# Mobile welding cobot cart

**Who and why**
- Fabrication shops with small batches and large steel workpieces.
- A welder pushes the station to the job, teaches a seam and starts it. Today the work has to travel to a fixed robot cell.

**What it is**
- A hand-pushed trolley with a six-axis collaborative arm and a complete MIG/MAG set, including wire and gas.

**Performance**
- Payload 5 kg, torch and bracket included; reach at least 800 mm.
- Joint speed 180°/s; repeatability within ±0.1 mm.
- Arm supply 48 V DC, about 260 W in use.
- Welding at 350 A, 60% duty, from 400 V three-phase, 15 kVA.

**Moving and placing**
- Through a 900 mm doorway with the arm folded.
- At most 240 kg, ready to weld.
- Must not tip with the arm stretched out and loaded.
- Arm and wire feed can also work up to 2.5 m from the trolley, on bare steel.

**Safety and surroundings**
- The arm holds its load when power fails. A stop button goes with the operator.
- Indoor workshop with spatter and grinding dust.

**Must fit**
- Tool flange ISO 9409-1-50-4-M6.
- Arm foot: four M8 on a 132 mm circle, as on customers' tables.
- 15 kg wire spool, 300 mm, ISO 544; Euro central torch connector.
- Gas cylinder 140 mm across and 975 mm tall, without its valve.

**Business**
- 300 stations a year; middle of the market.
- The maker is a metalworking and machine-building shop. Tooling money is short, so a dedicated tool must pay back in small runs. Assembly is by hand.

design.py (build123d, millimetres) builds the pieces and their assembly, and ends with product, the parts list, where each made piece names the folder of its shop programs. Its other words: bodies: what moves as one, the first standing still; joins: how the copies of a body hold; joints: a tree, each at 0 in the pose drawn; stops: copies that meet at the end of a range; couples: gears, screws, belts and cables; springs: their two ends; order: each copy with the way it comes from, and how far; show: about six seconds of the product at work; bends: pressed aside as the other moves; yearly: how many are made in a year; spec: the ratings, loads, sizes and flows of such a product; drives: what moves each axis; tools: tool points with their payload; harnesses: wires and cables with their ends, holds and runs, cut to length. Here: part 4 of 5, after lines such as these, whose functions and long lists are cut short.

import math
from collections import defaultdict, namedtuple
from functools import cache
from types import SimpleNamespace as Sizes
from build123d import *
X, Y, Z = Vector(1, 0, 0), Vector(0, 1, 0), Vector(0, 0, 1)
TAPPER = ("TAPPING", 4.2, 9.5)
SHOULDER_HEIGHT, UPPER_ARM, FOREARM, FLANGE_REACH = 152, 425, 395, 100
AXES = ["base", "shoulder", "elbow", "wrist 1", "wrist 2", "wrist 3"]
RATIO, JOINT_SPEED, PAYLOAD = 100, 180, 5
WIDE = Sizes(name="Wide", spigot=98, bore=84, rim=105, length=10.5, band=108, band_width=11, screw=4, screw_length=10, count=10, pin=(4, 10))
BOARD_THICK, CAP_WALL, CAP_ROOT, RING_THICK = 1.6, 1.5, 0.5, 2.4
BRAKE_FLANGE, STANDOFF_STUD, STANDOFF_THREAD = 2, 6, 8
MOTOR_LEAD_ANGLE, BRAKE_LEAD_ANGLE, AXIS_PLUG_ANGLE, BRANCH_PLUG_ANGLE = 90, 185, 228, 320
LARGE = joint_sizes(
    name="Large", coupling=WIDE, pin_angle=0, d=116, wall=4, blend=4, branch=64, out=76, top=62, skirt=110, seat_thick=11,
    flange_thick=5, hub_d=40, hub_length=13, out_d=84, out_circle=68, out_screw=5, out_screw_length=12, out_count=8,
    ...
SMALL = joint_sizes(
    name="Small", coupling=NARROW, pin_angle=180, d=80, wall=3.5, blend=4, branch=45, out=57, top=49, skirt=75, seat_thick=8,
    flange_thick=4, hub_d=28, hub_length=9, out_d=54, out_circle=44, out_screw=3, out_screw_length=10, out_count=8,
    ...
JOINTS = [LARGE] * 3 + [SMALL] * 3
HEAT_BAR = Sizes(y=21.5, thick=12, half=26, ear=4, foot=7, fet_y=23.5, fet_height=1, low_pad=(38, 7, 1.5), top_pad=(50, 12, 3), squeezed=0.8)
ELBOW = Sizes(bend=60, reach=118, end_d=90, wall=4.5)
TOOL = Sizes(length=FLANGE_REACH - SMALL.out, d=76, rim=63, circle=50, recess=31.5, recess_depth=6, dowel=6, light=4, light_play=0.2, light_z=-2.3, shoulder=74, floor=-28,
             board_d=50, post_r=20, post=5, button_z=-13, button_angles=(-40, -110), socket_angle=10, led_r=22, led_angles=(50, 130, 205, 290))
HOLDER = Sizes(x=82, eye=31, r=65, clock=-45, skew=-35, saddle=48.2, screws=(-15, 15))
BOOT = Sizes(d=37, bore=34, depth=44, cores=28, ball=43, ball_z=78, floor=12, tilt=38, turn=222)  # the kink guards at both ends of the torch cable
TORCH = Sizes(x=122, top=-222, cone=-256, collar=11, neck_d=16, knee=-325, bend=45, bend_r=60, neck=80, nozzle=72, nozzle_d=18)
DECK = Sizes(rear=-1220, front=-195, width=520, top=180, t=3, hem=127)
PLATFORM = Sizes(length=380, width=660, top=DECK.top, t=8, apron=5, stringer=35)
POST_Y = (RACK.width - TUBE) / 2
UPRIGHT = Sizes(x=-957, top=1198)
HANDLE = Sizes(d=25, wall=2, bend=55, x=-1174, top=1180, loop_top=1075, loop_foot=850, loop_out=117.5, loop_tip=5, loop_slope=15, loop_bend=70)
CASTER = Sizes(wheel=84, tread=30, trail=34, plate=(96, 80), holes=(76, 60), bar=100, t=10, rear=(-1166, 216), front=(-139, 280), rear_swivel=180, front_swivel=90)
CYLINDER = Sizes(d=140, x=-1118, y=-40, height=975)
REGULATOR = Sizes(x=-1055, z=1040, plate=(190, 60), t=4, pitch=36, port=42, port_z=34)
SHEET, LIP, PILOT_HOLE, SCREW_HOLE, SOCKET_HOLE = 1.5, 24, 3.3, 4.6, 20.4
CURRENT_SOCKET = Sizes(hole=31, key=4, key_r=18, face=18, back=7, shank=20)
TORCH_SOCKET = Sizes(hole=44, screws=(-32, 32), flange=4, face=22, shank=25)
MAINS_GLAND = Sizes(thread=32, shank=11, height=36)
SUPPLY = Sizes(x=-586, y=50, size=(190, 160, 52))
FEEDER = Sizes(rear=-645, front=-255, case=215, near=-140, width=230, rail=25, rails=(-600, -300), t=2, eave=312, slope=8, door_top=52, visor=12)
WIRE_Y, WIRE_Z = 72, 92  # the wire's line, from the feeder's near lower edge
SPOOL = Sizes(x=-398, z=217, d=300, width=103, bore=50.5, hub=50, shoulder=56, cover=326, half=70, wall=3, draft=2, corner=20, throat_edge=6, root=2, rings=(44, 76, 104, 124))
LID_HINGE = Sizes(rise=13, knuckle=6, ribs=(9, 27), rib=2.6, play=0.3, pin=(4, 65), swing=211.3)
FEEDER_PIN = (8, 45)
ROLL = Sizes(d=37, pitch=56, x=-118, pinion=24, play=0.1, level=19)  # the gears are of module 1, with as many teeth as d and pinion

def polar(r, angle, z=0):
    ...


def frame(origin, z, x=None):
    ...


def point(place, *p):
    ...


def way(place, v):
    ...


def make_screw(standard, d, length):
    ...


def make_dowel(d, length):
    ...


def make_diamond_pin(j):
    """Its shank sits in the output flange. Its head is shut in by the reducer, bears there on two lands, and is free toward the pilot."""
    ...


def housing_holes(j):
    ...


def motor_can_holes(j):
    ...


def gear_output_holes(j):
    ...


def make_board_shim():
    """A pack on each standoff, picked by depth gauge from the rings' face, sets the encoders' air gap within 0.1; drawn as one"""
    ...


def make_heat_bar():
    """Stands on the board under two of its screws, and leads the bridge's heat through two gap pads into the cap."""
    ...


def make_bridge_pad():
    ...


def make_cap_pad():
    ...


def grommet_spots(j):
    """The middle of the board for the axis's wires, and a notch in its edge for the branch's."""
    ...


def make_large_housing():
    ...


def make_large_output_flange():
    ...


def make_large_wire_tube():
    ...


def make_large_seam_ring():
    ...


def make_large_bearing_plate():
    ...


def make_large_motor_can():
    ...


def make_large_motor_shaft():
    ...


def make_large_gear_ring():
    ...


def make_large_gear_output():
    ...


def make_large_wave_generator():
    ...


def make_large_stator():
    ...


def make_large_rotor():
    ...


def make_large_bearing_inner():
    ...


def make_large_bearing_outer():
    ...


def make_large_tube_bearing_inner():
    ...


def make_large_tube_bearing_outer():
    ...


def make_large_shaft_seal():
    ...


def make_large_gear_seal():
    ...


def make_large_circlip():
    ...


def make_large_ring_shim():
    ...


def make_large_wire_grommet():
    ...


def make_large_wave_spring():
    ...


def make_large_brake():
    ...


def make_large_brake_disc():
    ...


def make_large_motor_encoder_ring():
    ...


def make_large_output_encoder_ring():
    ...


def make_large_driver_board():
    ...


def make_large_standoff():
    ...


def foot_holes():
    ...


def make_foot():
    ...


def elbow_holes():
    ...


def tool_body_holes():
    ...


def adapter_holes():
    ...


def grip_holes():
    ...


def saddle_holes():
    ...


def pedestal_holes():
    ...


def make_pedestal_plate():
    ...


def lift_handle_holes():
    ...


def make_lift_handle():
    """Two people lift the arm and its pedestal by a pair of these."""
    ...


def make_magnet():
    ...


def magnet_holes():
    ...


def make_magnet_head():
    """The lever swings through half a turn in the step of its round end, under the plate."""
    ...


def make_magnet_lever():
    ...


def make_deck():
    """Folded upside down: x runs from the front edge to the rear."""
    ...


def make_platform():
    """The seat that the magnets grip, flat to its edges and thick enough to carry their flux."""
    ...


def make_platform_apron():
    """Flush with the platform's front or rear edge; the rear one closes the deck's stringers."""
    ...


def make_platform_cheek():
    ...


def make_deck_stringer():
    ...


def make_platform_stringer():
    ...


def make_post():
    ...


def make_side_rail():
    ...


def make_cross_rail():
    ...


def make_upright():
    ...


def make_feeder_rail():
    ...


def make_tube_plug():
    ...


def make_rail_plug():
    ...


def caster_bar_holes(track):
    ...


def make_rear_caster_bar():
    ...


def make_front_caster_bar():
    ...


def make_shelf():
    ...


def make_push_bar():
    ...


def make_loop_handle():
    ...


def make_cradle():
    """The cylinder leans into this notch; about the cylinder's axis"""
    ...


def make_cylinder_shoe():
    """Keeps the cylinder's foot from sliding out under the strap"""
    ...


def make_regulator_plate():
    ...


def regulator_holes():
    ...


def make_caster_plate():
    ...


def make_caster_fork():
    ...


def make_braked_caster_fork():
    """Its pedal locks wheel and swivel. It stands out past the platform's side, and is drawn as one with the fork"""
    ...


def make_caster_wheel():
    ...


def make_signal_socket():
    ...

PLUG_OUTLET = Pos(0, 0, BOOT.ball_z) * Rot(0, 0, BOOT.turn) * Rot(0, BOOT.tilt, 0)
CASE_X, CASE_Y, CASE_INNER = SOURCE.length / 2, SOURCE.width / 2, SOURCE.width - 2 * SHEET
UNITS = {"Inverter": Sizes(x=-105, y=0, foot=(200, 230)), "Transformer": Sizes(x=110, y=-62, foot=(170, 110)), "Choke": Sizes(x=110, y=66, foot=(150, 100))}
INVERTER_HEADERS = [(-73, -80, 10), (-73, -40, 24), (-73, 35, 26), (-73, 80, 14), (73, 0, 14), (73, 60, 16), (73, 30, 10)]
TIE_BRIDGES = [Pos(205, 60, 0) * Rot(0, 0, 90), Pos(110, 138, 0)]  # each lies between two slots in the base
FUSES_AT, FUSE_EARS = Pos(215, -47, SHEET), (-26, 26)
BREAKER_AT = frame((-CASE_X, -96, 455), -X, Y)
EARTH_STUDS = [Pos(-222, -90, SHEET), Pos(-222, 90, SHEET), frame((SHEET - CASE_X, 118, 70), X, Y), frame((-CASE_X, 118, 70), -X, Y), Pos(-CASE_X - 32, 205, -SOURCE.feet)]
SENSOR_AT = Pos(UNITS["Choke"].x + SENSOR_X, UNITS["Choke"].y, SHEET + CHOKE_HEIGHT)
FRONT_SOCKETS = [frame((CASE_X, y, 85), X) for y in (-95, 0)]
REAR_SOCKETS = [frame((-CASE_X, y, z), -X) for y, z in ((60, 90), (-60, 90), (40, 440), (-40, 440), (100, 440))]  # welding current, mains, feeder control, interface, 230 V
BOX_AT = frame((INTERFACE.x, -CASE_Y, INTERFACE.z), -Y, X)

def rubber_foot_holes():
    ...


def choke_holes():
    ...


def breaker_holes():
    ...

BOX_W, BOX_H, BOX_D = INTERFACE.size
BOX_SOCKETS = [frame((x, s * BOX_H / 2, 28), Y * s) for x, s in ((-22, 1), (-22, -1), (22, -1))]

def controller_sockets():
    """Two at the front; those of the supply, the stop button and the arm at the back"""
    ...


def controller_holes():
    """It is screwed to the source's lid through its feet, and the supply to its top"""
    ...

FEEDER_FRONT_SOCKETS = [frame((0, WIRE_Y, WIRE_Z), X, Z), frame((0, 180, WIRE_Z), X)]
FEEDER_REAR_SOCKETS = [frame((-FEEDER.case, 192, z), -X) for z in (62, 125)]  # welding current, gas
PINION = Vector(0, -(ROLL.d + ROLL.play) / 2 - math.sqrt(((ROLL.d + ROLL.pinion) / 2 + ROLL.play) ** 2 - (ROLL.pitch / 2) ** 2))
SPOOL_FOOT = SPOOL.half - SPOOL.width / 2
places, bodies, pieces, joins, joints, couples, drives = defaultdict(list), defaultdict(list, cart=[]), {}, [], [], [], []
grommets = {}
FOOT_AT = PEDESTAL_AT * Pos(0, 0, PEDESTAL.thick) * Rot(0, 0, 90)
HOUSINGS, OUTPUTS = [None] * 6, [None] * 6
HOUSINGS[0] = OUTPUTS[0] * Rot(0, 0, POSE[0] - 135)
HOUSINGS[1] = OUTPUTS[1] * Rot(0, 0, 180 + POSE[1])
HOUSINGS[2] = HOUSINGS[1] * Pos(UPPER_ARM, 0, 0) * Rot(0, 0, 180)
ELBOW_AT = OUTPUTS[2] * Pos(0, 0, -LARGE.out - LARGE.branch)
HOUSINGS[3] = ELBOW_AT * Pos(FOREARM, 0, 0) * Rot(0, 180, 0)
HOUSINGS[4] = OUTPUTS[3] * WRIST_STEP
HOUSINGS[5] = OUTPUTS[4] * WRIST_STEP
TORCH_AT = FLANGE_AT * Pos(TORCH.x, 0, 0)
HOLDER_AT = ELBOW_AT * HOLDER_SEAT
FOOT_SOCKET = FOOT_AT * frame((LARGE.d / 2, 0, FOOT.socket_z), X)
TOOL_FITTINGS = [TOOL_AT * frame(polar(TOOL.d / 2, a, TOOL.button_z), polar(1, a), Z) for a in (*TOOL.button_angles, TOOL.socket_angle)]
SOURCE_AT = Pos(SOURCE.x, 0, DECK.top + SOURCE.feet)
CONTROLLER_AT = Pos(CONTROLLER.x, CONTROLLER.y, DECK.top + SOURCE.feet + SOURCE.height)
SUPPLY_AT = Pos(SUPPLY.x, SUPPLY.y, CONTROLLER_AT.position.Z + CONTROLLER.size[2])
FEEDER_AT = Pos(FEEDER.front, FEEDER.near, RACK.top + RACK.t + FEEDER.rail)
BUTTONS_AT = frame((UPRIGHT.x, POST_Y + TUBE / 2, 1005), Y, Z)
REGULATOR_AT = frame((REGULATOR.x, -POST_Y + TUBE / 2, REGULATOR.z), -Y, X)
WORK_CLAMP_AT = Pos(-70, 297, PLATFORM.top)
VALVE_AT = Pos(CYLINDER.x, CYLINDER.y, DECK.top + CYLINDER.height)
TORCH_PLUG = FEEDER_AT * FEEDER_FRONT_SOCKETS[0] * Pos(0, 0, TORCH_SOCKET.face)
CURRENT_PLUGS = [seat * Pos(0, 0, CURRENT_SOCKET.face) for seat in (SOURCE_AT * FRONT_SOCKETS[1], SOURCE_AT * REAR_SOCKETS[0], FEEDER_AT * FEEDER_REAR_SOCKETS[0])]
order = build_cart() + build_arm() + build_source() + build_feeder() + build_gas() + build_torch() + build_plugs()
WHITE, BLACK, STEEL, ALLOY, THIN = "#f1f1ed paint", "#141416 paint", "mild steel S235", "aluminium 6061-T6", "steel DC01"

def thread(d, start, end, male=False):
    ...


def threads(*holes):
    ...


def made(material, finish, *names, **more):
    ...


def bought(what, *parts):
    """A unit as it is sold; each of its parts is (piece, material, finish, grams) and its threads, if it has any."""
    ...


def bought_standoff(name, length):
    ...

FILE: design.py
for j in (LARGE, SMALL):
    n, g = j.name, j.grams
    made("aluminium A356", WHITE, f"{n} housing", threads=threads(*vars(housing_holes(j)).values()))
    made("aluminium 7075-T6", WHITE, f"{n} output flange")
    made(ALLOY, "aluminium", f"{n} motor can", threads=threads(motor_can_holes(j)))
    made(ALLOY, "aluminium", f"{n} bearing plate")
    made("alloy steel 42CrMo4", "blackened steel", f"{n} motor shaft")
    made("stainless steel 303", "stainless steel", f"{n} wire tube")
    made("PA6", "#d8d8d4 plastic", f"{n} seam ring")
    made("foam", "#d8d8d4 rubber", f"{n} cap gasket")  # closed-cell
    made("PC-ABS", "#f0522c plastic", f"{n} cap ring")
    made("FR4", "green plastic", f"{n} driver board")
    bought(f"strain wave reducer size {j.gear_size}, {RATIO}:1, high-torque, hollow, with lip-sealed crossed-roller bearing", (f"{n} gear ring", "steel", "steel", g.ring),
           (f"{n} gear output", "steel", "steel", g.output, *threads(gear_output_holes(j))), (f"{n} wave generator", "steel", "blackened steel", g.wave))
    bought(f"frameless servo motor {j.stator_d} mm, 48 V {j.watts} W, 3000 rpm", (f"{n} stator", "steel", "copper", g.stator), (f"{n} rotor", "steel", "nickel", g.rotor))
    bought(f"spring-applied brake {j.brake_torque} N m, 48 V 6 W", (f"{n} brake", "steel", "zinc steel", g.brake), (f"{n} brake disc", "steel", "blackened steel", g.disc))
    for piece, r, grams in (("motor", j.motor_ring, g.track), ("output", j.output_ring, g.track // 4)):
        bought(f"two-track nonius encoder ring {r.d} mm, {r.pairs} and {r.pairs - 1} pole pairs, {r.bits} bits absolute, on a steel hub", (f"{n} {piece} encoder ring", "steel", "blackened steel", grams))
    for piece, b, grams in (("bearing", j.bearing, g.race), ("tube bearing", j.steady, j.steady.d // 10)):
        bought(f"sealed ball bearing {b.number}-2RS, {b.bore} x {b.d} x {b.width}", *((f"{n} {piece} {race}", "steel", "steel", grams) for race in ("inner", "outer")))
    for piece, s in (("shaft", j.seal), ("gear", j.gear_seal)):
        bought(f"rotary lip seal {s.bore} x {s.d} x {s.width}, NBR", (f"{n} {piece} seal", "rubber NBR", "black rubber", s.width / 4))
    bought("shouldered diamond locating pin {} x {}, hardened and ground".format(*j.coupling.pin), (f"{n} diamond pin", "steel", "steel", g.pin))
    bought(f"circlip DIN 471 {j.shaft_end} x {j.clip.thick}", (f"{n} circlip", "spring steel", "blackened steel", g.clip))
    pieces[f"{n} circlip"]["flexible"] = True
    bought(f"shim ring {j.steady.bore} x {j.steady.bore + 1.5}, 0.3 to 1.1 thick in steps of 0.05", (f"{n} ring shim", "steel", "steel", g.shim))
    bought(f"slit rubber grommet for a {j.board_hole} mm hole, bore {j.bundle}", (f"{n} wire grommet", "rubber EPDM", "black rubber", j.board_hole / 20))
    bought(f"wave spring washer for a {j.bearing.d} mm bearing, free height 2", (f"{n} wave spring", "spring steel", "blackened steel", round(j.bearing.d / 50, 1)))
    bought_standoff(f"{n} standoff", j.post)
made("aluminium A380", WHITE, "Large cap")  # it sheds the bridge's heat
made("PC-ABS", "#f1f1ed plastic", "Small cap")
made(ALLOY, "aluminium", "Heat bar")
bought("shim rings DIN 988 3 x 6, a pack of 0.1 to 1.6", ("Board shim", "steel", "steel", 0.1))
for name, size, grams in (("Bridge pad", HEAT_BAR.low_pad, 1.2), ("Cap pad", HEAT_BAR.top_pad, 5)):
    bought("insulating thermal gap pad {} x {} x {}, 3 W/mK, self-adhesive".format(*size), (name, "silicone", "#8fa3b8 rubber", grams))
made("silicone", "#f1f1ed rubber", "Wide band", "Narrow band")
made("silicone", "#7d838c rubber", "Grey band")
made(ALLOY, WHITE, "Upper arm tube", "Forearm tube")
made("aluminium A356", WHITE, "Foot", threads=threads(foot_holes().radial))
made("aluminium A356", WHITE, "Elbow", threads=threads(elbow_holes()))
made(ALLOY, "aluminium", "Tool body", threads=threads(*vars(tool_body_holes()).values()))
made("acrylic", "#cfe8d8 plastic", "Light ring")
made("FR4", "green plastic", "Tool board")
made(ALLOY, BLACK, "Grip adapter", threads=threads(adapter_holes().radial))
made("acetal (POM)", "black plastic", "Grip", threads=threads(grip_holes().axial))
for name, holes in (("Clamp saddle", saddle_holes()), ("Pedestal plate", pedestal_holes())):
    made(ALLOY, "aluminium", name, threads=threads(holes))
made("aluminium A356", "aluminium", "Torch bracket")
made(ALLOY, "aluminium", "Clamp cap")
made(STEEL, BLACK, "Deck", "Platform", "Platform apron", "Platform cheek", "Deck stringer", "Platform stringer", "Post", "Side rail", "Cross rail", "Upright", "Feeder rail", "Shelf", "Push bar", "Loop handle",
     "Cradle", "Cylinder shoe", "Regulator plate", "Feeder base", "Bulkhead", "Spool stand", "Stand rib", "Handle post")
made(STEEL, "#1e1f22 paint", "Mains tie bar", "Output tie bar")
made(STEEL, BLACK, "Rear caster bar", threads=threads(caster_bar_holes(CASTER.rear[1])))
made(STEEL, BLACK, "Front caster bar", threads=threads(caster_bar_holes(CASTER.front[1])))
made(THIN, "#1e1f22 paint", "Source base", "Source lid", "Source front", "Source rear", "Source near side", "Source far side", "Interface tray", "Interface lid",
     "Feeder front", "Feeder rear", "Feeder hood", "Feeder door")
made("ABS", "#34363b plastic", "Spool lid", "Spool shell")
made("PA6-GF30", "#34363b plastic", "Carry handle")

PANEL_THREAD, PLASTIC = thread(20, Z * 0, Z * -14, True), "black plastic"
pieces.update({"Dowel": {"bought": "ISO2338 6x12"}, "Catch pin": {"bought": "ISO2338 3x20"}, "Spindle nut": {"bought": "ISO4032 M10"}, "Cover nut": {"bought": "ISO4032 M4"}, "Handle nut": {"bought": "ISO4032 M6"},
               "Lid pin": {"bought": "ISO2338 {}x{}".format(*LID_HINGE.pin)}, "Feeder pin": {"bought": "ISO2338 {}x{}".format(*FEEDER_PIN)}})
for name, what, head, length in (("Earthing screw", "earthing tapping screw ST4.2 x 9.5 with serrated flange", 0, 9.5), ("Hinge screw", "countersunk tapping screw ST4.2 x 13, ISO 7050", 2.1, 13)):
    bought(what, (name, "steel", "zinc steel", 1.8, {**thread(TAPPER[1], Z * -head, Z * -length, True), "pitch": -1.4}))
bought_standoff("Tool standoff", TOOL.post)
bought("right-angle light pipe 3 mm", ("Light pipe", "PC", "#cfe8d8 plastic", 0.2))
bought("sealed push button M12, 24 V, with leads", ("Wrist button", "stainless steel", "stainless steel", 6, thread(12, Z * 0, Z * -9, True)))
bought("M12 tool socket, 4 poles, 24 V 2 A, with leads", ("Tool socket", "brass", "nickel", 10, thread(12, Z * 0, Z * -9, True)))
bought("circular power and bus socket, 6 poles, 60 V 14 A, with leads", ("Arm socket", "brass", "nickel", 40, PANEL_THREAD))
bought("air-cooled MIG machine torch 350 A, 45 degree neck", ("Torch", "copper", PLASTIC, 520), ("Neck nut", "PA6", "#e8c51c plastic", 5), ("Nozzle", "copper", "nickel", 70))
bought("screw-on saddle clip for 31 mm conduit", ("Conduit holder", "PA6", PLASTIC, 13))
bought("aluminium bow handle 128 x 55, M8 female at both ends", ("Lift handle", "aluminium", BLACK, 170, *threads(lift_handle_holes())))
bought("switchable magnet, 1350 N", ("Magnet", "steel", "steel", 1600), ("Magnet head", "aluminium", "#b8202e paint", 150, *threads(magnet_holes())), ("Magnet lever", "steel", "zinc steel", 15))
bought("swivel castor 84 mm, 120 kg", ("Caster plate", "steel", "zinc steel", 260), ("Caster fork", "steel", "zinc steel", 320), ("Caster wheel", "PA6", "#e6e3da plastic", 140))
bought("swivel castor 84 mm with a brake on wheel and swivel, 120 kg", ("Braked caster plate", "steel", "zinc steel", 260), ("Braked caster fork", "steel", "zinc steel", 380),
       ("Braked caster wheel", "PA6", "#e6e3da plastic", 140))
bought("ribbed plug for 40 mm square tube", ("Tube plug", "LDPE", PLASTIC, 9))
bought("ribbed plug for 25 mm square tube", ("Rail plug", "LDPE", PLASTIC, 4))
bought("flanged welding stud M4 with its nuts, for the earth", ("Earth stud", "steel", "steel", 3))
bought("shielding gas cylinder 12 l, 150 bar, with valve", ("Gas cylinder", "steel", "#6f5f50 paint", 19000, thread(20, Z * CYLINDER.height, Z * (CYLINDER.height - 16))),
       ("Cylinder valve", "brass", "brass", 450, PANEL_THREAD))
bought("lashing strap 25 mm with cam buckle", ("Strap", "fabric", "#17505f fabric", 45), ("Strap buckle", "zinc", "#1e1f22 paint", 55))
bought("gas regulator with two gauges", ("Regulator", "brass", "#222326 paint", 1100, *threads(regulator_holes())))
bought("circular signal socket, 8 poles", ("Signal socket", "brass", "nickel", 30, PANEL_THREAD))
for name, colour, finish in (("Plus socket", "red", "#c8283c plastic"), ("Minus socket", "black", PLASTIC)):
    bought(f"insulated welding current socket 35-50, 400 A, {colour}", (f"{name} shell", "PA6-GF30", finish, 25),
           (name, "brass", "brass", 100, thread(20, Z * -4, Z * -CURRENT_SOCKET.shank, True), thread(13, Z * CURRENT_SOCKET.face, Z * 2)))
bought("rear insulating shell of a 35-50 socket", ("Socket back", "PA6-GF30", PLASTIC, 8))
bought("welding current twist plug 35-50, 400 A", ("Current plug", "brass", "black rubber", 110, thread(13, Z * 0, Z * -15, True)))
bought("earthing pot magnet with a brass contact, 400 A", ("Work clamp", "steel", "brass", 480))
bought("Euro central torch socket in its insulating flange", ("Torch socket", "brass", "brass", 160, thread(30, Z * TORCH_SOCKET.face, Z * 2)), ("Torch socket flange", "PA6-GF30", PLASTIC, 40))
bought("Euro central torch plug with a ball-jointed kink guard", ("Torch plug", "brass", "#2a2b2e plastic", 200, thread(30, Z * 0, Z * -18, True)))
bought("cable gland M20 for 6 to 12 mm", ("Cable gland", "PA6", PLASTIC, 14, thread(20, Z * 0, Z * -10, True)))
bought("conduit gland M32 with strain relief for 13 to 21 mm", ("Mains gland", "PA6", PLASTIC, 40, thread(MAINS_GLAND.thread, Z * 0, Z * -MAINS_GLAND.shank, True)))
bought("lock nut M32 x 1.5", ("Mains gland nut", "PA6", PLASTIC, 5, thread(MAINS_GLAND.thread, Z * 0, Z * 6)))
bought("lock nut M20 x 1.5", ("Lock nut", "brass", "nickel", 10, thread(20, Z * 0, Z * 5)))
bought("rubber-metal buffer 40 x 15, M6 female at both ends", ("Rubber foot", "rubber", "black rubber", 40, *threads(rubber_foot_holes())))
bought("pulse MIG inverter stack 400 V 15 kVA on its heat sink, with fused 230 V and 24 V outputs", ("Inverter", "aluminium", "aluminium", 10500))
bought("welding transformer 350 A with its output rectifier", ("Transformer", "steel", "copper", 9500))
bought("output choke 350 A", ("Choke", "steel", "copper", 6000, *threads(choke_holes())))
bought("Hall current sensor 500 A, 15 V, with leads", ("Current sensor", "PBT", "blue plastic", 70))
bought("hydraulic-magnetic panel breaker, 3 poles and neutral, 415 V 25 A, long delay", ("Main breaker", "PA6", PLASTIC, 450, *threads(breaker_holes())))
bought("covered two-pole fuse block with screw terminals and 5 x 20 fuses, 0.5 A", ("Sense fuses", "PA6", PLASTIC, 25))
bought("fan 172 mm, 230 V 35 W", ("Fan", "PBT", PLASTIC, 800))
bought("welder control panel with displays and three knobs", ("Control panel", "ABS", "#26272a plastic", 600), ("Panel knob", "ABS", PLASTIC, 12))
bought("welding interface module 24 V: 4 relays, 1 input, 2 x 0-10 V", ("Interface module", "PA6", "green plastic", 220))
bought("compact robot controller 48 V, electronic fuses of 14 A and 2 A, braking resistor, two-channel stop, 16 + 16 I/O",
       ("Controller", "aluminium", "#232427 paint", 2100, *threads(*vars(controller_holes()).values())), ("Controller socket", "brass", "nickel", 40))
bought("power supply 230 V to 48 V 1500 W, output fused at 16 A", ("Power supply", "aluminium", BLACK, 2000))
bought("hand-held button box with two-channel emergency stop and holding magnet", ("Button box", "ABS", PLASTIC, 215), ("Button box magnet", "steel", "nickel", 45),
       ("Stop button", "ABS", "red plastic", 30))
bought("four-roll wire drive on an insulating frame, with 24 V 80 W motor and gearbox", ("Wire drive", "PA6-GF30", "#3a3b3e plastic", 2150), ("Feed pinion", "steel", "steel", 30), ("Feed roll", "steel", "steel", 100),
       ("Pressure roll", "steel", "steel", 100), ("Pressure arm", "aluminium", "aluminium", 50), ("Pressure adjuster", "steel", PLASTIC, 60))
bought("snap-in insulating wire inlet guide", ("Wire inlet", "PA6", PLASTIC, 3))
bought("gas solenoid valve 24 V 5 W", ("Gas valve", "brass", "brass", 160, thread(20, Z * -SHEET, Z * 9, True)))
bought("spool hub with drag brake", ("Hub spindle", "steel", "zinc steel", 380, thread(10, Z * 0, Z * -16, True)),
       ("Spool hub", "PA6", PLASTIC, 240, thread(48, Z * (SPOOL_FOOT + SPOOL.width - 1), Z * (SPOOL_FOOT + SPOOL.width + 10), True)))
bought("spool retaining nut", ("Hub nut", "PA6", PLASTIC, 22, thread(48, Z * 0, Z * 10)))
bought("welding wire 1.0 mm, 15 kg on an S 300 spool", ("Wire spool", "steel", "copper", 15700))
bought("surface hinge 44 x 40", ("Hinge leaf", "PA6", PLASTIC, 8), ("Hinge flap", "PA6", PLASTIC, 6))
bought("snap-in flush slide latch, with a coil spring 0.4 x 5, free length 20", ("Door pull", "PA6", PLASTIC, 4), ("Door slide", "PA6", PLASTIC, 3), ("Latch spring", "spring steel", "steel", 0.2))
bought("leaf spring catch 14 x 0.4", ("Lid catch", "spring steel", "blackened steel", 2))
pieces["Lid catch"]["flexible"] = True

# ================================================================ wiring
# Rails
#   400 V three-phase, 22 A, with neutral: the 6 mm2 mains cable, coiled at the handle, feeds the power source through its 25 A breaker.
#     Its earth goes first to the base's stud, then by leads to the rear wall and the cart; earthing screws bond the other panels.
#   230 V, 7 A: from the inverter's fused output, through a gland, to the 48 V supply.
#   +48V for the bridges, 5 A in use: supply, controller, arm cable, foot, then from driver to driver with the CAN pair. The controller plans moves within its 14 A fuse,
#     so the axes share 670 W; the wrists, 6.3 A at their rating, lie behind the 8 A fuse of the elbow's driver. Each driver has a 54 V clamp diode.
#   AUX, 48 V and 1.8 A behind the controller's 2 A fuse: brakes, 12 V, 5 V and 3.3 V on each driver, and the tool board with 24 V, 1.5 A for its socket.
#     An electronic fuse holds that socket to 1.6 A; its switched output limits its own current and has a flyback diode.
#   24 V for the feeder comes from the power source, through the yellow bundle; the feeder carries no mains and takes no earth lead.
#   Welding current, 350 A at 60% duty: plus through the yellow bundle, the feeder and the torch cable; minus through the return lead.
#     The inverter reads it by the Hall sensor on the choke, and the arc's voltage by a lead from each front socket, fused at 0.5 A.
# Each motor is on J3 of its joint's driver and each brake on J4; both encoder chips sit on the underside of that board.
# The large motors take 9.7 A at their rating and 12.7 A at their peak, through an MR30 plug that bears 15 A without end.
# The wrist buttons are on J2 and J3 of the tool board. The stop button's two channels make the controller cut both 48 V rails and the arc;
# without AUX the gate drivers are dead and all six brakes drop.
harnesses = []
ARM_AMPS, WRIST_AMPS, AUX_AMPS = 14, 6.3, 1.8
TOOL_PINS = ["AUX", "GND", "CANH", "CANL"]
HEAVY, LUG = {"amps": 400, "mm2": 70}, {"amps": 400, "mm2": 95}  # what the welding plugs and the studs inside the cases take


def on_board(k, ref, **more):
    """The axis and motor plugs go on after their wires are threaded; the branch plugs come finished, and pass the open notch in the board's edge."""
    return {"board": f"{JOINTS[k].name} driver board-{k % 3 + 1}", "ref": ref, "fitted_in_place": ref in ("J1", "J3"), **more}


def end(on, by, seat, z=0, **more):
    """A harness's end, z above a seat; below it, the wires leave backward."""
    return {"on": on, "by": by, "at": point(seat, 0, 0, z), "out": way(seat, Z if z >= 0 else -Z), "row": way(seat, X), **({"keyed": "by the turn of its insert"} if "M17" in by else {}), **more}


def branched(name, ends, runs, breakouts=(), **parts):
    """The via of each run: ends and breakouts by name, free lengths, the points that the fitter leads it by, and ties."""
    holds = {f"tie {k}": stop for k, stop in enumerate((stop for run in runs for stop in run["via"] if isinstance(stop, dict)), 1)}
    names = iter(holds)
    runs = [{**run, "via": [next(names) if isinstance(stop, dict) else stop for stop in run["via"]]} for run in runs]
    parts["holds"] = holds | dict(breakouts)
    harnesses.append({"name": name, "ends": ends, "runs": runs, **{k: v for k, v in parts.items() if v}})


def harness(name, a, b, via, after=None, wires=None, cables=None, **run):
    branched(name, {"a": a, "b": b}, [{"via": ["a", *via, "b"], **run}], after=after, wires=wires, cables=cables)


def straight_through(*wires):
    return [[net, f"a.{pin}", f"b.{pin}", kind, amps] for pin, (net, kind, amps) in enumerate(wires, 1)]


def trunk_pins(j, ref):
    """The nets on a driver's axis plug J1 or branch plug J2. The motor rail takes several pins, and as many fine wires, which bear the twist."""
    if j is SMALL:
        return ["+48V", "+48V", "-", "AUX", "GND", "GND", "CANH", "CANL"]
    wrist = ["WRIST"] * (ref == "J1")
    return ["+48V", "+48V", "+48V", "-", "AUX", *wrist, "GND", "GND", "GND", "CANH", "CANL", *wrist]


def trunk(here, there, gauge, amps, feed="+48V"):
    """Wires between the like pins of two plugs. amps: that of the motor rail, which comes from the pins named feed."""
    wires = []
    for net, source, kind, total in (("+48V", feed, f"AWG{gauge} red silicone", amps), ("GND", "GND", f"AWG{gauge} black silicone", amps + AUX_AMPS), ("AUX", "AUX", "AWG24 orange silicone", AUX_AMPS),
                                     ("CANH", "CANH", "AWG26 white silicone twisted pair", 0.05), ("CANL", "CANL", "AWG26 blue silicone twisted pair", 0.05)):
        pairs = list(zip(*([pin for pin, name in enumerate(pins, 1) if name == wanted] for pins, wanted in ((here, source), (there, net)))))
        wires += [[net if net == source else f"{source}>{net}", f"a.{a}", f"b.{b}", kind, round(total / len(pairs), 2)] for a, b in pairs]
    return wires


def over_board(k, r, angle):
    j = JOINTS[k]
    return point(HOUSINGS[k], polar(r, angle, j.cap + RING_THICK - j.bundle / 2))


def in_grommet(k, which):
    j = JOINTS[k]
    return {"by": grommets[k, which], "after": grommets[k, which], "at": point(HOUSINGS[k], grommet_spots(j)[which] + Z * (j.board + 1)), "along": way(HOUSINGS[k], Z)}


def down_the_axis(k):
    """From the driver's axis plug to the grommet in the middle of the board."""
    j = JOINTS[k]
    return [55 if j is LARGE else 43, over_board(k, j.plug_r / 2, AXIS_PLUG_ANGLE), in_grommet(k, 0)]


def through_the_tube(k):
    return [point(HOUSINGS[k], Z * z) for z in (0, JOINTS[k].floor)]


def over_the_edge(k):
    """From the driver's branch plug to the grommet in the board's edge."""
    j = JOINTS[k]
    return [46 if j is LARGE else 37, over_board(k, j.plug_r + 1, BRANCH_PLUG_ANGLE + 20), in_grommet(k, 1)]


def into_the_branch(k):
    return point(HOUSINGS[k], JOINTS[k].d / 2, 0, 6)


def tie(on, at, along):
    return {"tie": on, "at": at, "along": along.normalized()}


def in_elbow():
    return [point(ELBOW_AT, p) for p in ((18, 0, 18), (ELBOW.reach, 0, 0), (FOREARM - 70, 0, 0))]


# CANH and CANL are cut from a white and blue twisted pair, 50 turns a metre, which is opened only 10 mm at each plug. It has no jacket, which would not bear
# the joints' twist. The other wires lie loose beside it, and all are gripped with their joint at the middle of its range.
L1, L2, S = trunk_pins(LARGE, "J1"), trunk_pins(LARGE, "J2"), trunk_pins(SMALL, "J1")
harness("Foot", end("Arm socket-1", "lead", FOOT_SOCKET, -14, pitch=1.6), on_board(0, "J1"),
        [195, point(FOOT_AT, 12, 0, 48), *through_the_tube(0)[::-1], *down_the_axis(0)[::-1]], "@base joint", wires=trunk(L2, L1, 20, ARM_AMPS))
harness("Shoulder", on_board(0, "J2"), on_board(1, "J1"),
        [*over_the_edge(0), 185, into_the_branch(0), *through_the_tube(1)[::-1], *down_the_axis(1)[::-1]], "@shoulder joint", wires=trunk(L2, L1, 20, ARM_AMPS))
harness("Upper arm", on_board(1, "J2"), on_board(2, "J2"),
        [*over_the_edge(1), 425, into_the_branch(1), into_the_branch(2), *over_the_edge(2)[::-1]], "@elbow joint", wires=trunk(L2, L2, 20, ARM_AMPS), cover="ties")
harness("Forearm", on_board(2, "J1"), on_board(3, "J2"),
        [*down_the_axis(2), 565, *through_the_tube(2), *in_elbow(), into_the_branch(3), *over_the_edge(3)[::-1]], "@wrist 1 joint", wires=trunk(L1, S, 22, WRIST_AMPS, "WRIST"))
for k in (3, 4):
    harness(f"Wrist {k - 2}", on_board(k, "J1"), on_board(k + 1, "J2"),
            [*down_the_axis(k), 135 if k == 3 else 125, *through_the_tube(k), into_the_branch(k + 1), *over_the_edge(k + 1)[::-1]], f"@{AXES[k + 1]} joint", wires=trunk(S, S, 22, WRIST_AMPS))
harness("Wrist 3", on_board(5, "J1"), {"board": "Tool board-1", "ref": "J1"}, [*down_the_axis(5), 140, *through_the_tube(5)], "@wrist 3 joint", wires=trunk(S, TOOL_PINS, 22, 0))
for k, (at, j) in enumerate(zip(HOUSINGS, JOINTS)):
    gap, number = (j.board_d + j.d) / 4 - j.wall / 2, k % 3 + 1
    round_the_edge = lambda a, high: [point(at, polar(r, a, z)) for r, z in ((gap, j.board), ((gap + j.plug_r) / 2 + 1, high))]
    if j is LARGE:
        motor_lead = [78, *(point(at, polar(r, MOTOR_LEAD_ANGLE + a, j.board + z)) for r, a, z in ((41, 8, -11), (48, 26, -8), (gap, 35, -1), (43, 31, 5)))]
    else:
        motor_lead = [62, point(at, polar(gap - 3, MOTOR_LEAD_ANGLE, j.brake_top)), *round_the_edge(MOTOR_LEAD_ANGLE, j.board + 19)]
    harness(f"{AXES[k].capitalize()} motor", end(f"{j.name} stator-{number}", "lead", at * Pos(polar(j.lead_r, MOTOR_LEAD_ANGLE, j.stator_top)), pitch=1.4), on_board(k, "J3"),
            motor_lead, f"{j.name} driver board-{number}",
            wires=straight_through(*((net, f"AWG{16 if j is LARGE else 22} {colour} PTFE", 9.7 if j is LARGE else 2) for net, colour in zip("UVW", ("red", "yellow", "blue")))))
    harness(f"{AXES[k].capitalize()} brake", end(f"{j.name} brake-{number}", "lead", at * Pos(polar(j.post_r, BRAKE_LEAD_ANGLE, j.can_top + BRAKE_FLANGE)), pitch=1.2), on_board(k, "J4"),
            [60 if j is LARGE else 50, *round_the_edge(BRAKE_LEAD_ANGLE, j.board + 17)], f"{j.name} driver board-{number}", wires=straight_through(("AUX", "AWG26 red PTFE", 0.13), ("BRAKE", "AWG26 black PTFE", 0.13)))
for name, on, ref, nets, seat in zip(("Drag button", "Teach button", "Tool socket"), ("Wrist button-1", "Wrist button-2", "Tool socket-1"), ("J2", "J3", "J4"),
                                     (("DRAG", "GND"), ("TEACH", "GND"), ("+24VT", "GND", "IN", "OUT")), TOOL_FITTINGS):
    harness(name, end(on, "lead", seat, -9, pitch=1.2), {"board": "Tool board-1", "ref": ref}, [20], "Tool socket-1",
            wires=straight_through(*((net, f"AWG26 {colour} PTFE", {"+24VT": 1.5, "GND": 1.5, "OUT": 0.6}.get(net, 0.1) if ref == "J4" else 0.1) for net, colour in zip(nets, ("brown", "blue", "white", "black")))))


def cable(kind, d, *cores):
    return {"kind": kind, "d": d, "from": "a", "to": "b", "cores": [[net, str(pin), str(pin), colour, amps] for pin, (net, colour, amps) in enumerate(cores, 1)]}


def signals(*nets):
    return [(net, colour, 0.2) for net, colour in zip(nets, ("white", "brown", "green", "yellow", "grey", "pink", "blue", "red"))]


def current_plug(k, on):
    return end(on, "ferrule", CURRENT_PLUGS[k - 1], 45, drawn=f"Current plug-{k}", **HEAVY)


def tape(on, at, along):
    return {"by": "tape", "on": on, "at": at, "along": along.normalized()}


def hank(length, start, finish, along, across, half_width):
    """One turn of a coil between two ties: its length, and points round it."""
    start, finish = Vector(start), Vector(finish)
    return [length, *(start + (finish - start) * k / 6 + along * half_width * math.sin(k * math.pi / 3) + across * (1 - math.cos(k * math.pi / 3)) / 2 for k in range(1, 6))]


def loose_end(at, out):
    return {"by": "open", "at": at, "out": out}


REAR = [SOURCE_AT * seat for seat in REAR_SOCKETS]
CONTROL = [CONTROLLER_AT * seat for seat in controller_sockets()]
BOX = [SOURCE_AT * BOX_AT * seat for seat in BOX_SOCKETS]
WELDING_AMPS = 271  # RMS of 350 A at 60% duty; 50 mm2 welding cable H01N2-D bears 285 A without end
THREE_PHASE = (("L1", "brown", 22), ("L2", "black", 22), ("L3", "grey", 22), ("N", "blue", 7), ("PE", "green-yellow", 0))
FEEDER_CORES = (("FEED+", "red", 3.3), ("FEED-", "black", 3.3), *signals("TACHO", "0V", "GAS+", "GAS-"))

# The torch cable is a hose package in a corrugated conduit: three fine-stranded current cores, the wire liner and the gas hose lie loose in it, so that it can twist.
# The gas hoses here and in the feeder's bundle lie against the welding current's cores, and are of kinds that bear their heat
# It serves the working space in front of the cart; the loop behind the upper arm feeds base and shoulder, the arch the wrist.
harness("Torch cable", end("Torch socket-1", "mould", TORCH_PLUG * PLUG_OUTLET, BOOT.floor, drawn="Torch plug-1", **HEAVY), end("Torch-1", "mould", TORCH_AT * Pos(0, 0, TORCH.top)),
        [1250, (-75, 10, 1010), (-40, 120, 880), (-30, 200, 700), (-25, 160, 540), (-15, 30, 540), (-20, -70, 640), (-20, -70, 760),
         {"by": "Conduit holder-1", "at": point(HOLDER_AT, HOLDER.r, 0, 0), "along": way(HOLDER_AT * Rot(HOLDER.skew, 0, 0), Z)},
         1190, (135, 60, 885), (210, 155, 890), (255, 250, 900), (275, 335, 890), (290, 360, 820), (325, 275, 740), (380, 120, 685), (425, -25, 635), (425, -125, 580)],
        wires=[["WELD+", f"a.{k}", f"b.{k}", "16 mm2 black silicone", round(WELDING_AMPS / 3, 1)] for k in (1, 2, 3)],
        cables=[{"kind": kind, "d": d, "from": "a", "to": "b"} for kind, d in (("PTFE hose 7x4 with steel wire liner", 7), ("black PTFE hose 6x4", 6))], cover="conduit 23")

# The spare length of the feeder's bundle hangs at the near upright, that of the mains cable at the near handle.
# The yellow sleeve holds welding cable, control cable and gas hose. The feeder can stand about 3 m beside the cart, but only about 1.9 m ahead of it, where the gas hose ends.
BUNDLE_ENDS = {
    "a": current_plug(2, "Plus socket-2"), "b": current_plug(3, "Plus socket-3"),
    "source": end("Signal socket-1", "M17 8", REAR[2], 14), "feeder": end("Signal socket-6", "M17 8", FEEDER_AT * FEEDER_FRONT_SOCKETS[1], 14, exit=(Z - Y).normalized()),
    "regulator": end("Regulator-1", "fitting", REGULATOR_AT * frame((REGULATOR.port, 0, REGULATOR.port_z), X)), "valve": end("Gas valve-1", "fitting", FEEDER_AT * FEEDER_REAR_SOCKETS[1], 18)}
BUNDLE_RUNS = [
    {"via": ["low", 355, (-835, -192, 590), tie("Post-1", (-858, -186, 780), Z),
             810, (-852, -192, 1035), (-842, -170, 1190), (-860, -150, 1295), (-935, -175, 1280), tie("Upright-1", (-968, -187, 1165), -Z),
             860, (-955, -194, 1080), (-905, -175, 1030), (-865, -45, 1040), (-830, 8, 1165), (-855, -40, 1290), (-912, -138, 1290), tie("Upright-1", (-938, -187, 1165), -Z),
             *hank(740, (-938, -187, 1165), (-920, -158, 1165), -Z, polar(200, 66), 125), tie("Upright-1", (-920, -158, 1165), -Z),
             265, (-915, -125, 1065), (-888, -50, 1032), "fork", 135, "high"], "cover": "yellow sleeve 30"},
    {"via": ["a", 445, (-915, 10, 275), (-880, -75, 275), (-812, -150, 330), "low"]},
    {"via": ["source", 590, (-905, 35, 580), (-880, 0, 430), (-835, -60, 350), (-812, -130, 335), (-805, -182, 370), "low"]},
    {"via": ["regulator", 250, (-990, -178, 1040), (-955, -182, 1010), tie("Upright-1", (-950, -175, 850), -Z), 640, (-940, -178, 560), (-900, -205, 380), (-835, -205, 360), "low"]},
    {"via": ["high", 200, "b"]},
    {"via": ["high", 265, (-640, 56, 1085), "valve"]},
    {"via": ["fork", 385, (-780, -2, 1020), (-738, -70, 1018), (-762, -155, 1012), tape("Side rail-1", (-775, -186, 940), -Z),
             845, (-750, -215, 855), (-680, -240, 775), (-595, -235, 705), (-490, -215, 695), (-385, -205, 740), (-305, -200, 830), tape("Shelf-1", (-232, -186, 975), Vector(0.35, 0, 1)),
             330, (-205, -150, 1110), (-195, -70, 1145), "feeder"], "cover": "conduit 22"}]
branched("Feeder bundle", BUNDLE_ENDS, BUNDLE_RUNS, {"low": {"at": (-805, -195, 430), "along": Z}, "fork": {"at": (-850, -5, 1030), "along": polar(1, 30)},
                                                     "high": {"at": (-730, 48, 1040), "along": polar(1, 10)}},
         cables=[cable("1x50 welding cable", 15, ("WELD+", "black", WELDING_AMPS)), {**cable("6x1 control cable", 10, *FEEDER_CORES), "from": "source", "to": "feeder"},
                 {"kind": "black EPDM hose 8x5", "d": 8, "from": "regulator", "to": "valve"}])
MAINS_TIES, MAINS_WAY = [(-1228, -150, 823), (-1230, -150, 877), (-1268, -150, 830)], polar(1, 152)

harness("Mains", end("Mains gland-1", "lead", REAR[1], MAINS_GLAND.height), loose_end((-1400, -80, 380), Z),
        [540, (-885, -35, 250), (-875, 35, 205), (-812, 5, 195), (-805, -150, 195), tape("Deck-1", (-860, -228, DECK.top + 14), -X),
         230, tie("Upright-1", (-965, -184, 350), Vector(-1, 0, 0.8)), 675, (-1040, -240, 480), (-1075, -255, 680), (-1135, -210, 830), tie("Loop handle-1", MAINS_TIES[0], MAINS_WAY),
         *hank(1300, *MAINS_TIES[:2], MAINS_WAY, Z * -440, 150), tie("Loop handle-1", MAINS_TIES[1], MAINS_WAY),
         *hank(1500, *MAINS_TIES[1:], MAINS_WAY, Z * -520, 170), tie("Loop handle-1", MAINS_TIES[2], MAINS_WAY), 560, (-1385, -85, 740)],
        cables=[cable("5x6 mains cable", 16.5, *THREE_PHASE)], cover="conduit 20")
RETURN_TIES = [(60, y, PLATFORM.top + 8) for y in (160, 177, 194, 211)]
RETURN_WAY = polar(1, -15)
harness("Return lead", current_plug(1, "Minus socket-1"), end("Work clamp-1", "screw", WORK_CLAMP_AT * frame((45, 0, 16), X), **HEAVY),
        [385, (-135, 55, 250), (-95, 150, 205), (-20, 175, 190), tape("Platform-1", RETURN_TIES[0], RETURN_WAY),
         *(stop for a, b in zip(RETURN_TIES, RETURN_TIES[1:]) for stop in (*hank(800, a, b, RETURN_WAY, Z * 255, 125), tape("Platform-1", b, RETURN_WAY))), 425, (135, 222, 188), (140, 292, 190), (60, 312, 194)],
        cables=[cable("1x50 welding cable", 15, ("WELD-", "black", WELDING_AMPS))])
LID_TIES = [(x, -10, CONTROLLER_AT.position.Z + 6.5) for x in (-458, -445, -432, -419)]
PLATFORM_TIES = [(-40, y, PLATFORM.top + 6.5) for y in (-300, -320)]
harness("Arm cable", end("Controller socket-4", "M17 6", CONTROL[3], 16), end("Arm socket-1", "M17 6", FOOT_SOCKET, 14),
        [480, (-545, 275, 745), (-460, 270, 735), (-445, 150, 728), tape("Source lid-1", LID_TIES[0], -Y),
         *(stop for k, (a, b) in enumerate(zip(LID_TIES, LID_TIES[1:])) for stop in (*hank(640 - 30 * k, a, b, -Y, Vector(185 - 24 * k, 0, 45 + 16 * k), 100 - 8 * k), tape("Source lid-1", b, -Y))),
         545, (-385, -110, 728), (-290, -135, 742), (-240, -140, 722), (-222, -148, 650), tie("Post-3", (-213, -160, 470), -Z),
         450, (-218, -190, 330), (-185, -240, 215), tape("Platform-1", PLATFORM_TIES[0], X),
         *hank(600, *PLATFORM_TIES, X, Z * 190, 93), tape("Platform-1", PLATFORM_TIES[1], X),
         730, (100, -300, 188), (185, -160, 200), (218, -30, 270), (190, 70, 350), (130, 85, 355)],
        cables=[cable("6x2.5 screened hybrid robot cable with a twisted CAN pair", 12, ("+48V", "red", ARM_AMPS), ("GND", "black", ARM_AMPS), ("AUX", "orange 0.75 mm2", AUX_AMPS),
                      ("GND", "grey 0.75 mm2", AUX_AMPS), ("CANH", "white 0.25 mm2", 0.05), ("CANL", "blue 0.25 mm2", 0.05))])
SWITCHED, ANALOGUE, MODULE_SUPPLY = ("ARC", "GAS", "FORWARD", "BACK", "ARC OK"), ("AMPS", "VOLTS", "0V"), ("+24V", "GND")
harness("Switched signals", end("Controller socket-2", "M17 8", CONTROL[1], 16), end("Signal socket-3", "M17 8", BOX[0], 14), [320, (-605, -245, 745), (-675, -262, 790), (-730, -235, 835)],
        cables=[cable("7x0.5 control cable", 7.5, *signals(*SWITCHED, *MODULE_SUPPLY))])
harness("Analogue signals", end("Controller socket-1", "M17 8", CONTROL[0], 16), end("Signal socket-5", "M17 8", BOX[2], 14),
        [225, (-646, -222, 700), tape("Interface lid-1", (-664, -200, 560), -Z), 200, tape("Source near side-1", (-668, -164, 366), Vector(-0.25, 0, -1)), 420, (-690, -170, 250), (-720, -210, 200), (-715, -230, 290)],
        cables=[cable("3x0.25 screened cable", 7, *signals(*ANALOGUE))], cover="grey sleeve")
harness("Interface", end("Signal socket-4", "M17 8", BOX[1], 14), end("Signal socket-2", "M17 8", REAR[3], 14),
        [440, (-740, -190, 300), (-770, -180, 225), (-800, -140, 300), tape("Source rear-1", (-785, -125, 420), Z), 305, (-830, -95, 520), (-890, -60, 580)],
        cables=[cable("8x0.25 screened cable", 7, *signals(*SWITCHED, *ANALOGUE))], cover="grey sleeve")
SUPPLY_IN, SUPPLY_OUT = (SUPPLY_AT * frame((side * SUPPLY.size[0] / 2, side * 40, 28), X * side, Y) for side in (-1, 1))
SINGLE_PHASE = (("L1", "brown", 7), ("N", "blue", 7), ("PE", "green-yellow", 0))
harness("Supply cord", end("Cable gland-1", "lead", REAR[4], 26), end("Power supply-1", "C13", SUPPLY_IN), [305, (-848, 90, 690), (-825, 40, 780)], cables=[cable("3x1 mains cable", 7, *SINGLE_PHASE)])
harness("Supply lead", end("Power supply-1", "lead", SUPPLY_OUT, pitch=5), end("Controller socket-5", "M17 4", CONTROL[4], 16, amps=20),
        [520, (-400, 95, 815), (-300, 50, 815), (-275, -60, 785), (-310, -125, 740), tape("Source lid-1", (-375, -138, CONTROLLER_AT.position.Z + 4), -X),
         510, (-445, -110, 750), (-458, -40, 800), (-440, 60, 830), (-430, 170, 800), (-465, 245, 765)],
        wires=straight_through(("+48V", "2.5 mm2 red flex", ARM_AMPS + AUX_AMPS), ("GND", "2.5 mm2 black flex", ARM_AMPS + AUX_AMPS)), cover="twisted")
# The button box's 5.6 m of lead hang at the far handle. Here and on the other coils, ties and tapes are hook-and-loop straps, which open by hand.
# Each stop channel is a loop of its own; START and MODE close onto the controller's +24V.
BUTTON_TIES, BUTTON_WAY = [(x, POST_Y, HANDLE.loop_foot - 16) for x in (-1206, -1218, -1230, -1242)], polar(1, 225)
harness("Button box", end("Button box-1", "lead", BUTTONS_AT * frame((-65, 0, 25), -X, Y)), end("Controller socket-3", "M17 8", CONTROL[2], 16),
        [325, (-1000, 195, 865), (-1140, 198, 838), tie("Loop handle-2", BUTTON_TIES[0], BUTTON_WAY),
         *(stop for k, (a, b) in enumerate(zip(BUTTON_TIES, BUTTON_TIES[1:])) for stop in (*hank(1450 - 100 * k, a, b, BUTTON_WAY, Z * (50 * k - 600), 110), tie("Loop handle-2", b, BUTTON_WAY))),
         730, (-1307, 90, 740), (-1232, 185, 620), (-1040, 180, 680), tie("Upright-2", (UPRIGHT.x, 174, 740), Vector(1, 0, 0.8)),
         460, (-850, 215, 790), (-720, 275, 765)],
        cables=[cable("7x0.25 cable", 6, *signals("STOP 1", "STOP 1 BACK", "STOP 2", "STOP 2 BACK", "START", "MODE", "+24V"))])
harness("Cylinder hose", end("Cylinder valve-1", "fitting", VALVE_AT * frame((34, 0, 15), X)), end("Regulator-1", "fitting", REGULATOR_AT * frame((0, REGULATOR.port, REGULATOR.port_z), Y)),
        [205, (-1035, -75, 1165), (-1048, -135, 1150)], cables=[{"kind": "black PTFE hose 6x3, braided for 200 bar", "d": 6, "from": "a", "to": "b"}])


# Inside the power source, the feeder and the interface box
def inside(name, home, a, b, via, wires, after, **run):
    """Each end is (copy, terminal, place, way out, pitch) in the frame home."""
    ends = [end(on, by, home * frame(at, out, X if abs(out.Y) else Y), **({"pitch": pitch} if pitch else LUG if by == "screw" else {})) for on, by, at, out, pitch in (a, b)]
    harness(name, *ends, [point(home, stop) if isinstance(stop, tuple) else stop for stop in via], after, wires=straight_through(*wires), **run)


def sized(size, cores):
    return [(net, f"{size} {colour}", amps) for net, colour, amps in cores]


def header(k, plug):
    x, y, _ = INVERTER_HEADERS[k]
    return "Inverter-1", plug, (UNITS["Inverter"].x + x, y, SHEET + 374), Z, 0


def breaker(rise):
    return "Main breaker-1", "ferrule", point(BREAKER_AT, 0, 0, -52) + Z * rise, X, 19


def behind(socket, seat, depth=14, shift=0, pitch=0):
    return socket, "lead", point(seat, 0, 0, -depth) + Z * shift, way(seat, -Z), pitch


def lug(socket, seat):
    return socket, "screw", point(seat, 0, 0, -CURRENT_SOCKET.shank), way(seat, -Z), 0


def sense_screw(socket, seat):
    return socket, "screw", point(seat, 0, 0, 2 - CURRENT_SOCKET.shank) - Z * 10, -Z, 1


def fuse_terminal(x, y):
    return "Sense fuses-1", "ferrule", point(FUSES_AT, x, y, 20), Z, 12


def mains_tie(at, along):
    return tie("Mains tie bar-1", point(SOURCE_AT, at), Vector(along))


def base_tie(k):
    bridge = SOURCE_AT * TIE_BRIDGES[k]
    return tie("Source base-1", point(bridge, 0, 0, SHEET + 2.5), way(bridge, X))


def output_tie(at, along):
    return tie("Output tie bar-1", point(SOURCE_AT, at), Vector(along))


# Every mains run lies in a sleeve, as its second insulation. The ties are of heat-stabilised nylon.
PLUS, MINUS = [("WELD+", "95 mm2 red silicone", WELDING_AMPS)], [("WELD-", "95 mm2 black silicone", WELDING_AMPS)]
for name, a, b, via, wires in (
        ("Mains tails", behind("Mains gland-1", REAR_SOCKETS[1], MAINS_GLAND.shank, pitch=5), breaker(-22),
         [170, (-208, -95, 115), mains_tie((-195, -131.5, 200), Z), 162, mains_tie((-155, -131.5, 351), (0.4, 0, 1)), 145, (-145, -112, 415)], sized("6 mm2", THREE_PHASE[:4])),
        ("Inverter feed", breaker(22), ("Inverter-1", "ferrule", (-95, -38, 72), -Y, 8),
         [200, (-135, -110, 465), mains_tie((-110, -131.5, 351), (0.4, 0, -1)), 205, mains_tie((-85, -131.5, 150), -Z), 150, (-92, -110, 85)], sized("6 mm2", THREE_PHASE[:4])),
        ("Primary", ("Transformer-1", "lead", (45, -62, 90), -X, 8), ("Inverter-1", "ferrule", (-50, -20, 72), X, 10), [110], sized("6 mm2", (("P1", "black", 22), ("P2", "black", 22)))),
        ("Front plus", ("Transformer-1", "lead", (135, -62, 171.5), Z, 0), lug("Plus socket-1", FRONT_SOCKETS[0]), [275, (150, -100, 235), (180, -125, 160)], PLUS),
        ("Rear plus", ("Transformer-1", "lead", (75, -62, 171.5), Z, 0), lug("Plus socket-2", REAR_SOCKETS[0]),
         [245, (45, -5, 225), output_tie((10, 93, 140), (-0.6, 0.3, -0.75)), 280, (-70, 100, 80), (-170, 70, 85)], PLUS),
        ("Choke lead", ("Transformer-1", "lead", (105, -62, 171.5), Z, 0), ("Choke-1", "screw", SENSOR_AT.position, Z, 0), [235, (100, 0, 230)], MINUS),
        ("Minus", ("Choke-1", "lead", (152, 60, 131.5), Z, 0), lug("Minus socket-1", FRONT_SOCKETS[1]), [225, (165, 30, 180), (190, 0, 125)], MINUS),
        ("Current sense", ("Current sensor-1", "lead", point(SENSOR_AT, -20, 16, 16), Z, 1.5), header(5, "JST XH 5"),
         [140, output_tie((12, 98.5, 260), Z), 112, output_tie((12, 98.5, 370), Z), 130, (-10, 78, 425)], sized("AWG24", signals("+15V", "-15V", "CURRENT", "0V"))),
        ("Minus sense", sense_screw("Minus socket-1", FRONT_SOCKETS[1]), fuse_terminal(8, 6), [75], [("WELD-", "AWG20 black silicone", 0.01)]),
        ("Plus sense", sense_screw("Plus socket-1", FRONT_SOCKETS[0]), fuse_terminal(8, -6), [75], [("WELD+", "AWG20 red silicone", 0.01)]),
        ("Arc sense", fuse_terminal(-8, 0), header(6, "JST VH 2"),
         [150, (207, -25, 55), (205, 15, 18), base_tie(0), 150, (185, 125, 5), base_tie(1), 150, (45, 135, 12), output_tie((18.5, 107, 70), Z),
          142, output_tie((18.5, 107, 210), Z), 132, output_tie((18.5, 107, 340), Z), 105, (16, 108, 400), output_tie((12, 65, 413), -Y), 85],
         [("SENSE+", "AWG20 red silicone", 0.01), ("SENSE-", "AWG20 black silicone", 0.01)]),
        ("Fan", ("Fan-1", "lead", (-217.5, -62, 325), X, 2), header(0, "JST VH 2"), [125, (-200, -80, 350), (-195, -80, 400)], sized("AWG20", (("L1", "brown", 0.2), ("N", "blue", 0.2)))),
        ("Interface tails", behind("Signal socket-2", REAR_SOCKETS[3], pitch=1.5), header(1, "JST XH 8"), [105], sized("AWG24", signals(*SWITCHED, *ANALOGUE))),
        ("Feeder tails", behind("Signal socket-1", REAR_SOCKETS[2], pitch=2), header(2, "JST VH 6"), [105], sized("AWG20", FEEDER_CORES)),
        ("Auxiliary tails", behind("Cable gland-1", REAR_SOCKETS[4], 10, pitch=2.5), header(3, "JST VH 3"), [110], sized("AWG18", SINGLE_PHASE)),
        ("Panel", ("Control panel-1", "lead", (CASE_X - 30, 0, 430), -X, 1.5), header(4, "JST XH 4"), [250, (70, -60, 422), output_tie((12, -40, 413), (-0.6, 1, 0)), 85], sized("AWG24", signals("+15V", "0V", "TXD", "RXD")))):
    inside(name, SOURCE_AT, a, b, via, wires, "Main breaker-1", **({"cover": "sleeve"} if len(wires) > 1 else {}))


def on_stud(k, out, z=5, **more):
    return end(f"Earth stud-{k}", "ring M4", SOURCE_AT * frame(point(EARTH_STUDS[k - 1], Z * z), out, way(EARTH_STUDS[k - 1], Z)), **more)


EARTH = straight_through(("PE", "6 mm2 green-yellow flex", 0))
harness("Mains earth", end("Mains gland-1", "lead", REAR[1] * Pos(way(REAR[1].inverse(), Z * -8)), -MAINS_GLAND.shank), on_stud(1, Y), [125], "Lock nut-6", wires=EARTH)
harness("Earth bond", end("Inverter-1", "ferrule", SOURCE_AT * frame((-135, -38, 60), -Y, X)), on_stud(1, X, 6.2), [125], "Lock nut-6", wires=EARTH)
harness("Rear bond", on_stud(2, X, 6.2), on_stud(3, -Z), [115], "Lock nut-6", wires=EARTH)
harness("Cart bond", on_stud(4, Y), on_stud(5, -Y, after="@power source"), [130], "Source far side-1", wires=EARTH)
harness("Torch gas", end("Gas valve-1", "fitting", FEEDER_AT * frame((25 - FEEDER.case, 176, 125), -Y, X)), end("Torch socket-1", "fitting", FEEDER_AT * frame((-17, WIRE_Y + 10, WIRE_Z), Y, X)),
        [250, point(FEEDER_AT, -150, 140, 125), point(FEEDER_AT, -45, 135, 105)], "Wire drive-1", cables=[{"kind": "black PU hose 6x4", "d": 6, "from": "a", "to": "b"}])
for name, a, b, via, wires in (
        ("Feed motor", ("Wire drive-1", "lead", (ROLL.x, 170, WIRE_Z + PINION.Y + 30), Z, 2), behind("Signal socket-6", FEEDER_FRONT_SOCKETS[1], shift=-3, pitch=2), [125, (-90, 172, 112)], sized("AWG20", FEEDER_CORES[:4])),
        ("Gas valve", ("Gas valve-1", "lead", (45 - FEEDER.case, 192, 125), X, 2), behind("Signal socket-6", FEEDER_FRONT_SOCKETS[1], shift=3, pitch=2), [165], sized("AWG20", FEEDER_CORES[4:])),
        ("Feeder current", lug("Plus socket-3", FEEDER_REAR_SOCKETS[0]), ("Torch socket-1", "screw", (-17, WIRE_Y, WIRE_Z + 10), Z, 0), [450, (-165, 160, 70), (-162, 135, 130), (-130, 125, 215), (-50, 85, 215)], PLUS)):
    inside(name, FEEDER_AT, a, b, via, wires, "Wire drive-1")
for k, (nets, y, via) in enumerate(((SWITCHED + MODULE_SUPPLY, 30, [140, (-25, 40, 12), (0, 15, 8)]), (SWITCHED + ANALOGUE, -3, [145, (-28, -50, 12), (-10, -8, 8)]), (ANALOGUE, -35, [115, (10, -72, 12), (-5, -50, 8)]))):
    inside(f"Interface leads {k + 1}", SOURCE_AT * BOX_AT, behind(f"Signal socket-{k + 3}", BOX_SOCKETS[k], pitch=1.3), ("Interface module-1", "screw", (24, y, BOX_D - 24), -Z, 3.5), via,
           sized("AWG26", signals(*nets)), "Lock nut-9")


def placed(name, piece):
    return [place * piece for place in places[name]]


if __name__ == "__main__":
    assembly = Compound(children=[
        *placed("Deck", make_deck()),  # Deck
        *placed("Platform", make_platform()),  # Platform
        *placed("Platform apron", make_platform_apron()),  # Platform apron
        *placed("Platform cheek", make_platform_cheek()),  # Platform cheek
        *placed("Deck stringer", make_deck_stringer()),  # Deck stringer
        *placed("Platform stringer", make_platform_stringer()),  # Platform stringer
        *placed("Rear caster bar", make_rear_caster_bar()),  # Rear caster bar
        *placed("Front caster bar", make_front_caster_bar()),  # Front caster bar
        *placed("Post", make_post()),  # Post
        *placed("Side rail", make_side_rail()),  # Side rail
        *placed("Cross rail", make_cross_rail()),  # Cross rail
        *placed("Shelf", make_shelf()),  # Shelf
        *placed("Feeder rail", make_feeder_rail()),  # Feeder rail
        *placed("Upright", make_upright()),  # Upright
        *placed("Push bar", make_push_bar()),  # Push bar
        *placed("Loop handle", make_loop_handle()),  # Loop handle
        *placed("Cradle", make_cradle()),  # Cradle
        *placed("Cylinder shoe", make_cylinder_shoe()),  # Cylinder shoe
        *placed("Regulator plate", make_regulator_plate()),  # Regulator plate
        *placed("Tube plug", make_tube_plug()),  # Tube plug
        *placed("Rail plug", make_rail_plug()),  # Rail plug
        *placed("Braked caster plate", make_caster_plate()),  # Braked caster plate
        *placed("Braked caster fork", make_braked_caster_fork()),  # Braked caster fork
        *placed("Braked caster wheel", make_caster_wheel()),  # Braked caster wheel
        *placed("Cap screw M8x12", make_screw("ISO4762", 8, 12)),  # Cap screw M8x12
        *placed("Caster plate", make_caster_plate()),  # Caster plate
        *placed("Caster fork", make_caster_fork()),  # Caster fork
        *placed("Caster wheel", make_caster_wheel()),  # Caster wheel
        *placed("Pedestal plate", make_pedestal_plate()),  # Pedestal plate
        *placed("Lift handle", make_lift_handle()),  # Lift handle
        *placed("Cap screw M8x16", make_screw("ISO4762", 8, 16)),  # Cap screw M8x16
        *placed("Magnet", make_magnet()),  # Magnet
        *placed("Magnet head", make_magnet_head()),  # Magnet head
        *placed("Magnet lever", make_magnet_lever()),  # Magnet lever
        *placed("Cap screw M6x16", make_screw("ISO4762", 6, 16)),  # Cap screw M6x16
        *placed("Foot", make_foot()),  # Foot
        *placed("Cap screw M8x25", make_screw("ISO4762", 8, 25)),  # Cap screw M8x25
        *placed("Arm socket", make_signal_socket()),  # Arm socket
        *placed("Dowel 4x10", make_dowel(*WIDE.pin)),  # Dowel 4x10
        *placed("Large diamond pin", make_diamond_pin(LARGE)),  # Large diamond pin
        *placed("Large housing", make_large_housing()),  # Large housing
        *placed("Large motor can", make_large_motor_can()),  # Large motor can
        *placed("Large bearing plate", make_large_bearing_plate()),  # Large bearing plate
        *placed("Large stator", make_large_stator()),  # Large stator
        *placed("Large seam ring", make_large_seam_ring()),  # Large seam ring
        *placed("Large motor shaft", make_large_motor_shaft()),  # Large motor shaft
        *placed("Large rotor", make_large_rotor()),  # Large rotor
        *placed("Large wave generator", make_large_wave_generator()),  # Large wave generator
        *placed("Large motor encoder ring", make_large_motor_encoder_ring()),  # Large motor encoder ring
        *placed("Large output flange", make_large_output_flange()),  # Large output flange
        *placed("Large wire tube", make_large_wire_tube()),  # Large wire tube
        *placed("Large gear output", make_large_gear_output()),  # Large gear output
        *placed("Large output encoder ring", make_large_output_encoder_ring()),  # Large output encoder ring
        *placed("Large bearing inner", make_large_bearing_inner()),  # Large bearing inner
        *placed("Large bearing outer", make_large_bearing_outer()),  # Large bearing outer
        *placed("Large standoff", make_large_standoff()),  # Large standoff
        *placed("Large tube bearing inner", make_large_tube_bearing_inner()),  # Large tube bearing inner
        *placed("Large tube bearing outer", make_large_tube_bearing_outer()),  # Large tube bearing outer
        *placed("Large shaft seal", make_large_shaft_seal()),  # Large shaft seal
        *placed("Large gear seal", make_large_gear_seal()),  # Large gear seal
        *placed("Large circlip", make_large_circlip()),  # Large circlip
        *placed("Large ring shim", make_large_ring_shim()),  # Large ring shim
        *placed("Large driver board", make_large_driver_board()),  # Large driver board
        *placed("Large wire grommet", make_large_wire_grommet()),  # Large wire grommet
        *placed("Large wave spring", make_large_wave_spring()),  # Large wave spring
        *placed("Large brake", make_large_brake()),  # Large brake
        *placed("Large brake disc", make_large_brake_disc()),  # Large brake disc
        *placed("Large gear ring", make_large_gear_ring()),  # Large gear ring
        *placed("Cap screw M4x45", make_screw("ISO4762", 4, 45)),  # Cap screw M4x45
        *placed("Cap screw M5x12", make_screw("ISO4762", 5, 12)),  # Cap screw M5x12
        *placed("Cap screw M3x8", make_screw("ISO4762", 3, 8)),  # Cap screw M3x8
        *placed("Cap screw M3x12", make_screw("ISO4762", 3, 12)),  # Cap screw M3x12
        *placed("Board shim", make_board_shim()),  # Board shim
        *placed("Heat bar", make_heat_bar()),  # Heat bar
        *placed("Bridge pad", make_bridge_pad()),  # Bridge pad
        *placed("Cap pad", make_cap_pad()),  # Cap pad
        *placed("Countersunk screw M4x10", make_screw("ISO10642", 4, 10)),  # Countersunk screw M4x10
